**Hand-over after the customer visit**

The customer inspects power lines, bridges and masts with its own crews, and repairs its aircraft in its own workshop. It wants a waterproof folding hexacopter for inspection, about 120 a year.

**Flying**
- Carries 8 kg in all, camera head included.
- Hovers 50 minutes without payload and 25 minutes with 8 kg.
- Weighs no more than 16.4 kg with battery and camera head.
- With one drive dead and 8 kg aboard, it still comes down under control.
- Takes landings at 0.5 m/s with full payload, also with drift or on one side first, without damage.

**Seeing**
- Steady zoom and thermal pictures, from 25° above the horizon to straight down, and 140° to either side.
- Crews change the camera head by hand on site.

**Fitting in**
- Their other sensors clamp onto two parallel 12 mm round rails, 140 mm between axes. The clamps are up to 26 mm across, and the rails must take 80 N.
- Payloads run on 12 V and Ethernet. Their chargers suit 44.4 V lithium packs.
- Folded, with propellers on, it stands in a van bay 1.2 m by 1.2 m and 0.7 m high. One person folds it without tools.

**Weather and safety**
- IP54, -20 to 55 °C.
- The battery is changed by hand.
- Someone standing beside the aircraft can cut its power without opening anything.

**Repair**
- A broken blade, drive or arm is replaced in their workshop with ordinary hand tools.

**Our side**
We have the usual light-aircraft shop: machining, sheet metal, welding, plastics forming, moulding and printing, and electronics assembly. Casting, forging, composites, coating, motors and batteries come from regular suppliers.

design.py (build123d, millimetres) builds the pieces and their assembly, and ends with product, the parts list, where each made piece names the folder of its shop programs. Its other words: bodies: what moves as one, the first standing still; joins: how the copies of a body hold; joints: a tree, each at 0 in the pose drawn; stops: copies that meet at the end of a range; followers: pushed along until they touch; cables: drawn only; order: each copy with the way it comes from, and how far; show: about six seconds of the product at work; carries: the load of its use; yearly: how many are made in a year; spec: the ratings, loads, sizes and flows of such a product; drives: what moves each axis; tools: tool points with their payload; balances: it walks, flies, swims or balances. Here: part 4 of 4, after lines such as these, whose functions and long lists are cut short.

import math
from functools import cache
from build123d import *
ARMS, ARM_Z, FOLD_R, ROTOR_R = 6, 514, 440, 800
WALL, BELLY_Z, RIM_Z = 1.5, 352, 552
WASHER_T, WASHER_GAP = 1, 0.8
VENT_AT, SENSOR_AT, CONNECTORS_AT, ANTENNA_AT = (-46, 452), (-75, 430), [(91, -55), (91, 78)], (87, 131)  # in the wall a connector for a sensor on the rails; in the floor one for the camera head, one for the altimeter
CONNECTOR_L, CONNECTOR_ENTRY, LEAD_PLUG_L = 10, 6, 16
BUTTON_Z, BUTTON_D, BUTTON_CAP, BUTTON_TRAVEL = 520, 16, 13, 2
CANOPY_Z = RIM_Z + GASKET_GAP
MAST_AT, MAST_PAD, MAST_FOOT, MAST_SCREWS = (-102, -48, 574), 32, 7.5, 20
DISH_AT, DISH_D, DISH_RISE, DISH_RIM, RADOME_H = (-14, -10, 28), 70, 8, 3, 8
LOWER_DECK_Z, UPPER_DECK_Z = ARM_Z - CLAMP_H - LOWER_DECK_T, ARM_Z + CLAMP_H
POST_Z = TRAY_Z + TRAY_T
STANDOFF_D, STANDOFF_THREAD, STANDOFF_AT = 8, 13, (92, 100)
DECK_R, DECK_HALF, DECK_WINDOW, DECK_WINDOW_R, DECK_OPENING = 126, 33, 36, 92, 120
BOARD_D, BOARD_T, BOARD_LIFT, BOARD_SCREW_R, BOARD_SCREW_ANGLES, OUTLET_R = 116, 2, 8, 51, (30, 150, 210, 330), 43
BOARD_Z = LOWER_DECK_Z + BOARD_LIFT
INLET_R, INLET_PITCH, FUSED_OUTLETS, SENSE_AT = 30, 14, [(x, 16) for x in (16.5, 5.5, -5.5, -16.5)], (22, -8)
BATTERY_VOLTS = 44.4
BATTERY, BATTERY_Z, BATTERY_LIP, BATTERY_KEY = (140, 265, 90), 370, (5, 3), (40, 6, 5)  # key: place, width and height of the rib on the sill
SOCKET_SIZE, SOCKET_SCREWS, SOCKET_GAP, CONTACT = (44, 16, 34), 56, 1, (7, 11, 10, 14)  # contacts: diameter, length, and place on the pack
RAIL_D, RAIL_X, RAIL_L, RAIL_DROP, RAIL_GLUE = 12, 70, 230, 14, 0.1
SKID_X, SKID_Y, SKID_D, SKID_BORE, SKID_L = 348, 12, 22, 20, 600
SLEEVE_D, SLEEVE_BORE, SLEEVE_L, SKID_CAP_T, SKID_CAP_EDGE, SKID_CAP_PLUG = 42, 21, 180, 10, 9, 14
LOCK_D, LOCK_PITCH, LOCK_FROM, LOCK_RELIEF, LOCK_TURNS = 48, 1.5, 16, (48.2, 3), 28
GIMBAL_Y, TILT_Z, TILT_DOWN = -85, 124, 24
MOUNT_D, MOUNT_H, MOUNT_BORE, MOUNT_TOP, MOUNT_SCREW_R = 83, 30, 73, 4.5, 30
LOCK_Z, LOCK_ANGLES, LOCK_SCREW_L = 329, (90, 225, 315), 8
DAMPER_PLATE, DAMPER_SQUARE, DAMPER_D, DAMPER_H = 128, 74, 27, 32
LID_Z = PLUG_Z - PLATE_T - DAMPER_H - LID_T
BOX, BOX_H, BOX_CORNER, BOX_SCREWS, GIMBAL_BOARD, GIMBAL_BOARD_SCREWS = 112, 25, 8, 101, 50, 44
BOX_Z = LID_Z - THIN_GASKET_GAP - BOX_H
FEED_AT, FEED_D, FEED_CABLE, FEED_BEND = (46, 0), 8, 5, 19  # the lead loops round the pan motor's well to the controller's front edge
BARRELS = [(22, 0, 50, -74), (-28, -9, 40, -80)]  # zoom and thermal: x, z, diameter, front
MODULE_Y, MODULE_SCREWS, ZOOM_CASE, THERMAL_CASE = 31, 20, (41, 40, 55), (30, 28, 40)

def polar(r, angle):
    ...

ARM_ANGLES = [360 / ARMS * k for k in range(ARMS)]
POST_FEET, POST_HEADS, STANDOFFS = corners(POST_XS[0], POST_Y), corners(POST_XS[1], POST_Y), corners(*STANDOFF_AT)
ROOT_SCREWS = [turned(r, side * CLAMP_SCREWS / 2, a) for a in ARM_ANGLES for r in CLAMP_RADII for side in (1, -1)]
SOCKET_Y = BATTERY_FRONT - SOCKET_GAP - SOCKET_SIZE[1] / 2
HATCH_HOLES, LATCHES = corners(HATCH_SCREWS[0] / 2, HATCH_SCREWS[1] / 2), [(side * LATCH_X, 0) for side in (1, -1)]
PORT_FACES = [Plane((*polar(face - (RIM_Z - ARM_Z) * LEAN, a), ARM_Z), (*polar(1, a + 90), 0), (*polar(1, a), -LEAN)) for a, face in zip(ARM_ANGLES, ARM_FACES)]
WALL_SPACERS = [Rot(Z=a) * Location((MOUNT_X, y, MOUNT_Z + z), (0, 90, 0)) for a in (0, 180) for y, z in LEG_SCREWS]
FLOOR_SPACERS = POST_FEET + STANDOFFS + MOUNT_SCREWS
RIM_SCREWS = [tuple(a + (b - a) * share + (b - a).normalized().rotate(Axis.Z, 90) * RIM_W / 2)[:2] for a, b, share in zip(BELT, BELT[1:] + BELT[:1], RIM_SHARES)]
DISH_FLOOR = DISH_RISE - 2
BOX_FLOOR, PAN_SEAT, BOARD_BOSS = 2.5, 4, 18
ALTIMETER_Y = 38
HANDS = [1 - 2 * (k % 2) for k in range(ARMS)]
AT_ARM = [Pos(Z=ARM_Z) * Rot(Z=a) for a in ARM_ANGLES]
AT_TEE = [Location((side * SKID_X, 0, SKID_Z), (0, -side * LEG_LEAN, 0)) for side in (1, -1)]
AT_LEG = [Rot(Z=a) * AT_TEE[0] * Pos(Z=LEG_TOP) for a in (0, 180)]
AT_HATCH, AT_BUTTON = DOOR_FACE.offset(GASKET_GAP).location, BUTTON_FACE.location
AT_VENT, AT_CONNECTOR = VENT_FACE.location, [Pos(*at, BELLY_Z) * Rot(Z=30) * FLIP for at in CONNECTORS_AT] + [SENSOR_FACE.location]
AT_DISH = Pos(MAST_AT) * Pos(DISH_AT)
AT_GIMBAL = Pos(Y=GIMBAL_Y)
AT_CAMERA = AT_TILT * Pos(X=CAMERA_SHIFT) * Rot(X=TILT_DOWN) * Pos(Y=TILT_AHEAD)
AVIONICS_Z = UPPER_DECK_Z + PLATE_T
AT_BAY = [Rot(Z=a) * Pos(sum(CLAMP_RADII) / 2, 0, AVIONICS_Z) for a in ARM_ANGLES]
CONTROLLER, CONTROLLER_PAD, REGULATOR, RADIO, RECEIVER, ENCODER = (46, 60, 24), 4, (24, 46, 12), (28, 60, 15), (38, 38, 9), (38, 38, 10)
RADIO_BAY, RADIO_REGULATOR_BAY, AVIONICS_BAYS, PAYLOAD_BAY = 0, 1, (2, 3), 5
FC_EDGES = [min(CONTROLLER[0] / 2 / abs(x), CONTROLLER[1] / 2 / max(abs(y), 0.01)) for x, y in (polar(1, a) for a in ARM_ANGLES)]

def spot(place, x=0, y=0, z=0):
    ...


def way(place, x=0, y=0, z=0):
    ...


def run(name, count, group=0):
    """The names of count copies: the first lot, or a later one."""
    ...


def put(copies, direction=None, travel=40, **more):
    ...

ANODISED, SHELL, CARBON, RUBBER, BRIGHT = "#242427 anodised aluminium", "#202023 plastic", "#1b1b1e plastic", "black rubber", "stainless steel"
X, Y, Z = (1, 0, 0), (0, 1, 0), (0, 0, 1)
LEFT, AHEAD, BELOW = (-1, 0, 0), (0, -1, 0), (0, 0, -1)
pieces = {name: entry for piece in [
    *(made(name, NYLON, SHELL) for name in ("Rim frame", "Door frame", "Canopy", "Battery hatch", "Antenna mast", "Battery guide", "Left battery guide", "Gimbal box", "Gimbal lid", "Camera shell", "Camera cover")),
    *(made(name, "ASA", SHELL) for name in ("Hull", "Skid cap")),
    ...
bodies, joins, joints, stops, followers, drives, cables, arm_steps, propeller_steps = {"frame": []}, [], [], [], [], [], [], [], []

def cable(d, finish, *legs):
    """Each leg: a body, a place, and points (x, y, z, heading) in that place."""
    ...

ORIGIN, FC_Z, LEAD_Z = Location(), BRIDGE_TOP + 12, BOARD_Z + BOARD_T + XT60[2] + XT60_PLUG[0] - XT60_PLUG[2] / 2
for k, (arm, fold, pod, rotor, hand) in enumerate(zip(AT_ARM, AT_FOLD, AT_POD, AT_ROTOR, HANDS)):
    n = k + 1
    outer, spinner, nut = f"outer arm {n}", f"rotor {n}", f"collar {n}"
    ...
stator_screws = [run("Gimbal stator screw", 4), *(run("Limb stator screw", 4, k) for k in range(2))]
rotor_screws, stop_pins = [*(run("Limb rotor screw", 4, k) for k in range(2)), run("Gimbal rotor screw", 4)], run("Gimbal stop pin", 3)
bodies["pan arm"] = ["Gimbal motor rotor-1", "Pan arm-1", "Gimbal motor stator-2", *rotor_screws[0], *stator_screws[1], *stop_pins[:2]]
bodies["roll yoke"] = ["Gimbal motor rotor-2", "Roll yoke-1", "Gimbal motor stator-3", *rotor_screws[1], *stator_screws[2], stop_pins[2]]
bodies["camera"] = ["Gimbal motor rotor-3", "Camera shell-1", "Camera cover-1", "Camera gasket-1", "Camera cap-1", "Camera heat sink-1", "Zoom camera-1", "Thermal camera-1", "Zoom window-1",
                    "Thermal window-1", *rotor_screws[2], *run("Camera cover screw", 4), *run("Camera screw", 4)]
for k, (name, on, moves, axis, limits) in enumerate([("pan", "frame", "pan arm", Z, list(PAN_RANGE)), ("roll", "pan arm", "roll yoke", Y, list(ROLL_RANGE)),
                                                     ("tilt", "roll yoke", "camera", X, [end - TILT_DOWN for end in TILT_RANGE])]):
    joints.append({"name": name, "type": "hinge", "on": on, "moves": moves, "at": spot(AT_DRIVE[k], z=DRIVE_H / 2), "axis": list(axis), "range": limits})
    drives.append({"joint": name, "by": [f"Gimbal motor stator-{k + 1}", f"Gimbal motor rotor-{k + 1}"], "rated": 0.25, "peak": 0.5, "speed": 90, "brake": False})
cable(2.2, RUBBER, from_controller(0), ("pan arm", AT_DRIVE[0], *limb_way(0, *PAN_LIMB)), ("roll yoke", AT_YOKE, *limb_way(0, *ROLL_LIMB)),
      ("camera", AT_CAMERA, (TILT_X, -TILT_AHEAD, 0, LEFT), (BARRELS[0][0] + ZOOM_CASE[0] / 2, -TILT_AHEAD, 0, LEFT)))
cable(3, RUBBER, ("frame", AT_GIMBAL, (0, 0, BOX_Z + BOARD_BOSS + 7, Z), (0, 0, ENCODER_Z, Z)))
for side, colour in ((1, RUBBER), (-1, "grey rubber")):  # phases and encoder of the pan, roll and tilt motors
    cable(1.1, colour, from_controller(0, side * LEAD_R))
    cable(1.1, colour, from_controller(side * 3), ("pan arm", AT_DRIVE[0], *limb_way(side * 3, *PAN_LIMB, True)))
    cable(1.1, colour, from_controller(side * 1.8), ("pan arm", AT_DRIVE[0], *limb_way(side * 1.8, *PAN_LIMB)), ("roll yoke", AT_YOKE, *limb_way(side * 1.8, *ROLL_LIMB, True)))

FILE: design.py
cable(2, RUBBER, ("camera", AT_CAMERA, (BARRELS[0][0] - ZOOM_CASE[0] / 2, 5, -9, LEFT), (BARRELS[1][0] + THERMAL_CASE[0] / 2, 5, -9, LEFT)))

# Harness in the fuselage
BATTERY_TOP = BATTERY_Z + BATTERY[2]
for x, colour in ((-INLET_PITCH / 2, "red"), (INLET_PITCH / 2, "black")):
    cable(6.5, f"{colour} rubber", ("frame", ORIGIN, (x, SOCKET_Y, POST_Z + SOCKET_SIZE[2], Z), (x, SOCKET_Y, BATTERY_TOP - 8, Z), (x, SOCKET_Y + 22, BATTERY_TOP + 12, Y),
                                    (x, -INLET_R - 22, BATTERY_TOP + 12, Y), (x, -INLET_R, BOARD_Z, Z)))
for k, side, (x, y) in zip((PAYLOAD_BAY, RADIO_REGULATOR_BAY, *AVIONICS_BAYS), (1, -1, 1, -1), FUSED_OUTLETS):
    window = polar(OUTLET_R + 4, ARM_ANGLES[k] + 22 * side)
    cable(3, "red rubber", ("frame", ORIGIN, (x, y, BOARD_Z + BOARD_T, Z), (*window, UPPER_DECK_Z - 2, Z)), ("frame", AT_BAY[k], (-REGULATOR[0] / 2, 8 * side, 7, X)))
for k, unit in ((RADIO_BAY, RADIO), *((k, REGULATOR) for k in AVIONICS_BAYS)):
    cable(3, RUBBER, ("frame", AT_BAY[k], (-unit[0] / 2, 6, 9, LEFT)), ("frame", AT_ARM[k], (FC_EDGES[k], 5, FC_Z + 6 - ARM_Z, LEFT)))
cable(3, "red rubber", ("frame", AT_BAY[RADIO_REGULATOR_BAY], (6, -REGULATOR[1] / 2, 8, AHEAD)), ("frame", AT_BAY[RADIO_BAY], (8, RADIO[1] / 2, 8, AHEAD)))
SOCKET_TOP, DECK_FRONT = POST_Z + SOCKET_SIZE[2], -DECK_R - 10
cable(2.5, RUBBER, ("frame", AT_BUTTON, (0, 0, WASHER_GAP - 24, BELOW)),
      ("frame", ORIGIN, (-10, DECK_R + 8, LOWER_DECK_Z + 8, BELOW), (-18, DECK_R - 14, BATTERY_TOP + 12, AHEAD), (-18, SOCKET_Y + 22, BATTERY_TOP + 12, AHEAD), (-18, SOCKET_Y, BATTERY_TOP - 8, BELOW),
       (-18, SOCKET_Y, SOCKET_TOP, BELOW)))
cable(2.5, "white rubber", ("frame", ORIGIN, (18, SOCKET_Y, SOCKET_TOP, Z), (18, DECK_FRONT, LOWER_DECK_Z - 10, Z), (18, DECK_FRONT, UPPER_DECK_Z - 4, Z), (18, -DECK_R + 16, FC_Z, Y), (18, -CONTROLLER[1] / 2, FC_Z, Y)))
cable(2.5, "white rubber", ("frame", ORIGIN, (*SENSE_AT, BOARD_Z + BOARD_T, Z), (*polar(OUTLET_R + 4, 20), UPPER_DECK_Z - 4, Z), (CONTROLLER[0] / 2, 12, FC_Z, LEFT)))
cable(3, RUBBER, ("frame", ORIGIN, (-CONTROLLER[0] / 2, -20, FC_Z, LEFT), (MAST_AT[0] + 14, MAST_AT[1] + 5, AVIONICS_Z + 6, LEFT), (*MAST_AT[:2], CANOPY_Z + 2, Z), (*MAST_AT[:2], MAST_AT[2] - 2, Z)),
      ("frame", AT_DISH, (0, 0, DISH_FLOOR, DISH_AT)))
SIDE_WINDOW = polar(DECK_WINDOW_R, 30)
cable(2.5, RUBBER, ("frame", AT_BAY[0], (0, RADIO[1] / 2, 8, Y)), ("frame", ORIGIN, (SIDE_WINDOW[0] + 5, SIDE_WINDOW[1] + 5, UPPER_DECK_Z, BELOW), (SIDE_WINDOW[0] + 2, SIDE_WINDOW[1] + 5, LOWER_DECK_Z - 5, BELOW),
                                                                    (78, STANDOFF_AT[1], BATTERY_Z + 60, Y), (*ANTENNA_AT, BELLY_Z - WASHER_GAP + 9, BELOW)))
CONNECTOR_TOP, LEAD_TIP = BELLY_Z - WASHER_GAP + CONNECTOR_L, BELLY_Z - WASHER_GAP - CONNECTOR_L - LEAD_PLUG_L
FRONT_WINDOW = polar(DECK_WINDOW_R, -30)


def to_connector(window, dx, dy, at):
    """Down through a window of the decks and beside the battery, to a connector in the floor."""
    x, y = window[0] + dx, window[1] + dy
    return "frame", ORIGIN, (x, y, UPPER_DECK_Z - 4, BELOW), (x, y, LOWER_DECK_Z - 5, BELOW), (at[0], at[1] + dy / 2, BATTERY_Z + 30, BELOW), (at[0], at[1] + dy / 2, CONNECTOR_TOP, BELOW)


def to_wall(dx, dy, high):
    """Down through the front window of the decks, to the connector in the wall."""
    x, y = FRONT_WINDOW[0] + dx, FRONT_WINDOW[1] + dy
    return [("frame", ORIGIN, (x, y, UPPER_DECK_Z - 4, BELOW), (x, y, LOWER_DECK_Z - 5, BELOW)), ("frame", AT_CONNECTOR[2], (0, high, WASHER_GAP - CONNECTOR_L, Z))]


cable(3, "red rubber", ("frame", AT_BAY[PAYLOAD_BAY], (7, REGULATOR[1] / 2, 7, Y)), *to_wall(8, -7, 2.5))
cable(3.5, "blue rubber", ("frame", AT_BAY[RADIO_BAY], (-11, -RADIO[1] / 2, 8, AHEAD)), *to_wall(-5, 1, -2.5))
cable(4, "red rubber", ("frame", AT_BAY[PAYLOAD_BAY], (0, REGULATOR[1] / 2, 7, Y)), to_connector(FRONT_WINDOW, 0, -5, CONNECTORS_AT[0]))
cable(3.5, "blue rubber", ("frame", AT_BAY[RADIO_BAY], (-6, -RADIO[1] / 2, 8, AHEAD)), to_connector(FRONT_WINDOW, 2, 5, CONNECTORS_AT[0]))
cable(2.5, "red rubber", ("frame", AT_BAY[RADIO_REGULATOR_BAY], (-6, -REGULATOR[1] / 2, 7, AHEAD)), to_connector(SIDE_WINDOW, -3, 4, CONNECTORS_AT[1]))
cable(2.5, "white rubber", ("frame", ORIGIN, (CONTROLLER[0] / 2, 22, FC_Z, X), (SIDE_WINDOW[0] - 18, SIDE_WINDOW[1] - 10, FC_Z - 2, X)), to_connector(SIDE_WINDOW, 1, -5, CONNECTORS_AT[1]))
cable(FEED_CABLE, RUBBER, ("frame", ORIGIN, (*CONNECTORS_AT[0], LEAD_TIP, BELOW)),
      ("frame", AT_GIMBAL, (DAMPER_PLATE / 2 + 4, 10, LID_Z + 30, (-1, -0.5, -1)), (*FEED_AT, LID_Z + 4, BELOW), (*FEED_AT, LID_Z - 1, BELOW),
       (FEED_AT[0], -FEED_BEND, LID_Z - 1 - FEED_BEND, AHEAD), (FEED_AT[0] / 2, -FEED_AT[0], LID_Z - 14, (-1, 0, 0.25)), (0, 3 - GIMBAL_BOARD / 2, BOX_Z + BOARD_BOSS + 4.5, Y)))
cable(3, RUBBER, ("frame", ORIGIN, (*CONNECTORS_AT[1], LEAD_TIP, BELOW), (RAIL_X + 14, ALTIMETER_Y + 27, LEAD_TIP - 11, AHEAD)))

spacers, floor_spacers = run("Wall spacer", len(WALL_SPACERS)), run("Floor spacer", len(FLOOR_SPACERS))

joins += [*([name, "Hull-1", "glue"] for name in ("Rim frame-1", "Door frame-1", *spacers, *floor_spacers)),
          *([name, "Door frame-1", "press"] for name in run("Hatch nut", len(LATCHES))), *([name, "Rim frame-1", "press"] for name in run("Canopy insert", len(RIM_SCREWS))),
          *([name, "Battery hatch-1", "press"] for name in run("Thumb screw retainer", len(LATCHES))), *([name, "Tray-1", "press"] for name in run("Tray stud", 8)),
          *([pin, limb, "press"] for pin, limb in zip(stop_pins, ("Pan arm-1", "Pan arm-1", "Roll yoke-1"))), ["Payload key-1", "Payload plug-1", "press"],
          ["Camera heat sink-1", "Camera cover-1", "glue"], ["Video encoder-1", "Gimbal lid-1", "glue"], ["Battery hatch-1", "Battery-1", "glue"],
          *([name, "Lower deck-1", "press"] for name in run("Clinch nut", len(ROOT_SCREWS)) + run("Board post", 4)),
          *([name, "Upper deck-1", "glue"] for name in ("Avionics regulator-1", "Avionics regulator-2", "Payload regulator-1", "Radio regulator-1", "Radio-1")),
          *([name, "Upper deck-1", "press"] for name in run("Bridge nut", 4)), ["Lid grommet-1", "Gimbal lid-1", "press"],
          ["Controller pad-1", "Controller bridge-1", "glue"], ["Flight controller-1", "Controller pad-1", "glue"],
          *([f"{name} gasket-1", f"{cover}-1", "glue"] for name, cover in (("Canopy", "Canopy"), ("Hatch", "Battery hatch"), ("Lid", "Gimbal lid"), ("Camera", "Camera cover"))),
          ["Antenna mast-1", "Canopy-1", "glue"], ["Satellite receiver-1", "Antenna mast-1", "glue"], ["Radome-1", "Antenna mast-1", "glue"],
          *([f"Rail hanger-{k + 1}", f"Payload rail-{1 if x > 0 else 2}", "glue"] for k, (x, _) in enumerate(STANDOFFS)), ["Radar altimeter-1", "Payload rail-1", "clamp"],
          *([f"{fitting}-{n}", f"{tube}-{n}", how] for n in (1, 2) for fitting, tube, how in (("Leg socket", "Leg tube", "clamp"), ("Skid tee", "Leg tube", "clamp"), ("Skid tee", "Skid tube", "glue"))),
          *([f"{name}-{k + 1}", f"Skid tube-{k // 2 + 1}", how] for name, how in (("Skid sleeve", "press"), ("Skid cap", "glue")) for k in range(4)),
          *([name, "Camera shell-1", "glue"] for name in ("Camera cap-1", "Zoom window-1", "Thermal window-1"))]
# Every machine screw takes thread lock or, next to plastic, has a locking patch; every tube clamp takes carbon grip paste, and the bearings' outer rings retaining compound.
joins += [[screw, spacer, "glue"] for screw, spacer in zip(run("Belly screw", 4) + run("Hanger screw", 4) + run("Payload screw", 4) + run("Leg screw", 8), floor_spacers + spacers)]
joins += [[screw, "Camera cover-1", "glue"] for screw in run("Camera cover screw", 4)] + [[screw, "Camera heat sink-1", "glue"] for screw in run("Camera screw", 4)]
bodies["stop button"] = ["Stop button-1"]
joints.append({"name": "stop", "type": "slide", "on": "frame", "moves": "stop button", "at": spot(AT_BUTTON), "axis": way(AT_BUTTON, z=-1), "range": [0, BUTTON_TRAVEL]})

leg_steps = []
for k, (tee, side) in enumerate(zip(AT_TEE, (X, LEFT))):
    n, along = k + 1, way(tee, z=1)
    leg_steps += [{"group": f"leg {n}", "steps": [
        put(f"Skid tee-{n}"), put(f"Skid tube-{n}", Y, SKID_L), put(f"Leg tube-{n}", along, 60), put(run("Leg pinch screw", 2, k + 2), way(tee, 1)),
        *(put(f"{name}-{2 * k + j + 1}", end, SLEEVE_L + 20) for name in ("Skid sleeve", "Skid cap") for j, end in enumerate((Y, AHEAD))),
        put(f"Leg socket-{n}", along, 70), put(run("Leg pinch screw", 2, k), way(AT_LEG[k], y=-1))]},
        put(f"@leg {n}", side, 60), put(run("Leg screw", 4, k), side)]

lens_way, back_way, button_way, vent_way = way(AT_CAMERA, y=-1), way(AT_CAMERA, y=1), way(AT_BUTTON, z=1), way(AT_VENT, z=1)
order = [
    {"group": "rim", "steps": [put("Rim frame-1"), put(run("Canopy insert", len(RIM_SCREWS)), Z)]},
    {"group": "door", "steps": [put("Door frame-1"), put(run("Hatch nut", len(LATCHES)), Y)]},
    put("Hull-1"), put("@rim", Z), put("@door", Y), put(floor_spacers, Z), put(spacers[:4], X), put(spacers[4:], LEFT),
    *(put(f"Arm seal-{k + 1}", way(face.location, z=1), 20) for k, face in enumerate(PORT_FACES)),
    put(["Port seal-2", "Port seal-3", "Antenna seal-1"], BELOW), put(["Payload connector-1", "Altimeter connector-1", "Antenna-1"], BELOW), put(["Port nut-2", "Port nut-3", "Antenna nut-1"], Z),
    put("Switch seal-1", button_way), put(["Stop switch-1", "Stop button-1"], button_way), put("Switch nut-1", way(AT_BUTTON, z=-1)),
    {"group": "tray", "steps": [put("Tray-1"), put(run("Tray stud", 8), BELOW), put(["Battery guide-1", "Left battery guide-1", "Battery socket-1"], Z), put(run("Tray nut", 8), Z)]},
    put("@tray", Z, 220), put(["Port seal-1", "Port seal-4"], vent_way), put(["Vent-1", "Payload connector-2"], vent_way), put(["Port nut-1", "Port nut-4"], way(AT_VENT, z=-1)), put("Connector cap-1", vent_way, 20), put("Payload socket-1", BELOW), put(run("Payload screw", 4), Z),
    put(run("Leg post", 4) + run("Standoff", 4), Z, 220), put(run("Belly screw", 4), BELOW),
    {"group": "right rail", "steps": [put("Payload rail-1"), put("Radar altimeter-1", Y, 120), put("Rail hanger-1", Y), put("Rail hanger-4", AHEAD, 60)]},
    {"group": "left rail", "steps": [put("Payload rail-2"), put("Rail hanger-2", Y), put("Rail hanger-3", AHEAD, 60)]},
    put("@right rail", BELOW), put("@left rail", BELOW), put(run("Hanger screw", 4), BELOW), *leg_steps,
    {"group": "board", "steps": [put("Power board-1"), put(run("Motor outlet", ARMS), Z)]},
    {"group": "lower deck", "steps": [put("Lower deck-1"), put(run("Clinch nut", len(ROOT_SCREWS)) + run("Board post", 4), BELOW), put("@board", Z), put(run("Board screw", 4), Z)]},
    *({"group": f"root {k + 1}", "steps": [put(f"Root clamp-{k + 1}"), put(f"Root key-{k + 1}", Z)]} for k in range(ARMS)),
    {"group": "upper deck", "steps": [put("Upper deck-1"), put(run("Bridge nut", 4), BELOW)]},
    put("@lower deck", Z, 90), put(run("Deck screw, thread lock", 8), Z), *(put(f"@root {k + 1}", Z, 80) for k in range(ARMS)), put("@upper deck", Z),
    put(run("Root screw", len(ROOT_SCREWS)), Z, 80), *arm_steps,  # the root screws come tight once the arms stand on their keys
    put("Controller bridge-1", Z), put(run("Bridge screw", 4), Z),
    put(["Controller pad-1", *run("Avionics regulator", 2), "Payload regulator-1", "Radio regulator-1", "Radio-1"], Z), put("Flight controller-1", Z),
    {"group": "canopy", "steps": [put("Canopy-1"), put("Antenna mast-1", Z), put(run("Mast screw", 2), BELOW), put("Satellite receiver-1", Z), put("Radome-1", Z), put("Canopy gasket-1", BELOW)]},
    put("@canopy", Z), put(run("Canopy screw", len(RIM_SCREWS)), Z, 90),
    {"group": "camera back", "steps": [put("Camera cover-1"), put("Camera heat sink-1", back_way), put("Camera gasket-1", lens_way), put(["Zoom camera-1", "Thermal camera-1"], lens_way),
                                       put(run("Camera screw", 4), back_way)]},
    {"group": "camera", "steps": [put("Camera shell-1"), put(["Zoom window-1", "Thermal window-1"], lens_way), put(["Gimbal motor rotor-3", "Gimbal motor stator-3"], X), put(rotor_screws[2], LEFT, 120),
                                  put("@camera back", back_way, 120), put(run("Camera cover screw", 4), back_way), put("Camera cap-1", LEFT)]},
    {"group": "yoke", "steps": [put("Roll yoke-1"), put(stop_pins[2], LEFT), put(["Gimbal motor rotor-2", "Gimbal motor stator-2"], Y), put(rotor_screws[1], AHEAD), put("@camera", LEFT, 160), put(stator_screws[2], X)]},
    {"group": "damper plate", "steps": [put("Payload plug-1"), put("Payload key-1", LEFT), put("Damper plate-1", BELOW), put(run("Plug screw", 4), BELOW)]},
    {"group": "lid", "steps": [put("Gimbal lid-1"), put(run("Damper", 4), Z), put(run("Damper screw", 4, 1), BELOW), put("Lid grommet-1", Z), put(["Video encoder-1", "Lid gasket-1"], BELOW)]},
    {"group": "gimbal", "steps": [put("Pan arm-1"), put(stop_pins[0], Z), put(stop_pins[1], AHEAD), put(["Gimbal motor rotor-1", "Gimbal motor stator-1"], Z), put(rotor_screws[0], BELOW),
                                  put("Gimbal box-1", Z), put(stator_screws[0], Z), put("Gimbal controller-1", Z), put(run("Controller screw", 4), Z), put("@lid", Z), put(run("Lid screw", 4), Z), put("@damper plate", Z),
                                  put(run("Damper screw", 4), Z), put("@yoke", AHEAD, 180), put(stator_screws[1], Y)]},
    put("@gimbal", BELOW), *(put(f"Payload thumb screw-{k + 1}", (*polar(1, a), 0), 20) for k, a in enumerate(LOCK_ANGLES)), put(["Payload lead plug-1", "Altimeter lead plug-1"], BELOW, 20),
    {"group": "hatch", "steps": [put("Battery hatch-1"), put(run("Thumb screw retainer", len(LATCHES)), Y), put("Hatch gasket-1", AHEAD)]},
    {"group": "pack", "steps": [put("Battery-1"), put("@hatch", Y), put(run("Hatch screw", len(HATCH_HOLES)), Y)]},
    put("@pack", Y, 300), put(run("Hatch thumb screw", len(LATCHES)), Y), *propeller_steps]


def spin(turns):
    return {f"rotor {k + 1}": 360 * turns * hand for k, hand in enumerate(HANDS)}


def blades_back(angle):
    return {f"blade {k + 1}{letter}": side * angle for k in range(ARMS) for letter, side in (("a", 1), ("b", -1))}


def all_arms(joint, value):
    return {f"{joint} {k + 1}": value for k in range(ARMS)}


product = {
    "name": "Waterproof folding hexacopter inspection drone",
    "yearly": 120,
    "pieces": pieces,
    "bodies": bodies,
    "joins": joins,
    "joints": joints,
    "stops": stops,
    "followers": followers,
    "drives": drives,
    "tools": [{"on": "Payload socket-1", "at": [0, GIMBAL_Y, BELLY_Z - MOUNT_H], "payload_kg": 8}],
    "balances": True,
    "cables": cables,
    "order": order,
    "carries": [{"on": ["Payload rail-1", "Payload rail-2"], "newtons": 80}],
    "show": [{"move": {**all_arms("lock", 360 * LOCK_TURNS), **blades_back(85)}, "seconds": 0.5}, {"move": all_arms("fold", 90), "seconds": 1}, {"move": all_arms("fold", 0), "seconds": 1},
             {"move": {**all_arms("lock", 0), **blades_back(0)}, "seconds": 0.5}, {"light": True, "seconds": 0.3},
             {"move": {**spin(3), "pan": 70, "tilt": -40, "roll": 15}, "seconds": 1.2, "steady": True},
             {"move": {**spin(7), "pan": -90, "tilt": 50, "roll": -15}, "seconds": 1.5, "steady": True},
             {"move": {**spin(10), "pan": 0, "tilt": 0, "roll": 0}, "seconds": 1, "steady": True}],
    # With 8 kg of payload, gimbal included, it is 25.4 kg, 2.5 kW and 28 minutes.
    "spec": {"size": [None, None, 620], "grams": 16400, "volts": BATTERY_VOLTS, "watts": 1400, "run_hours": 0.83, "ip": 54, "celsius": [-20, 55], "use": "outdoor", "rpm": 2300,
             "loads": [{"on": f"Motor bell-{k + 1}", "newtons": 80, "way": [0, 0, 1]} for k in range(ARMS)]},
}
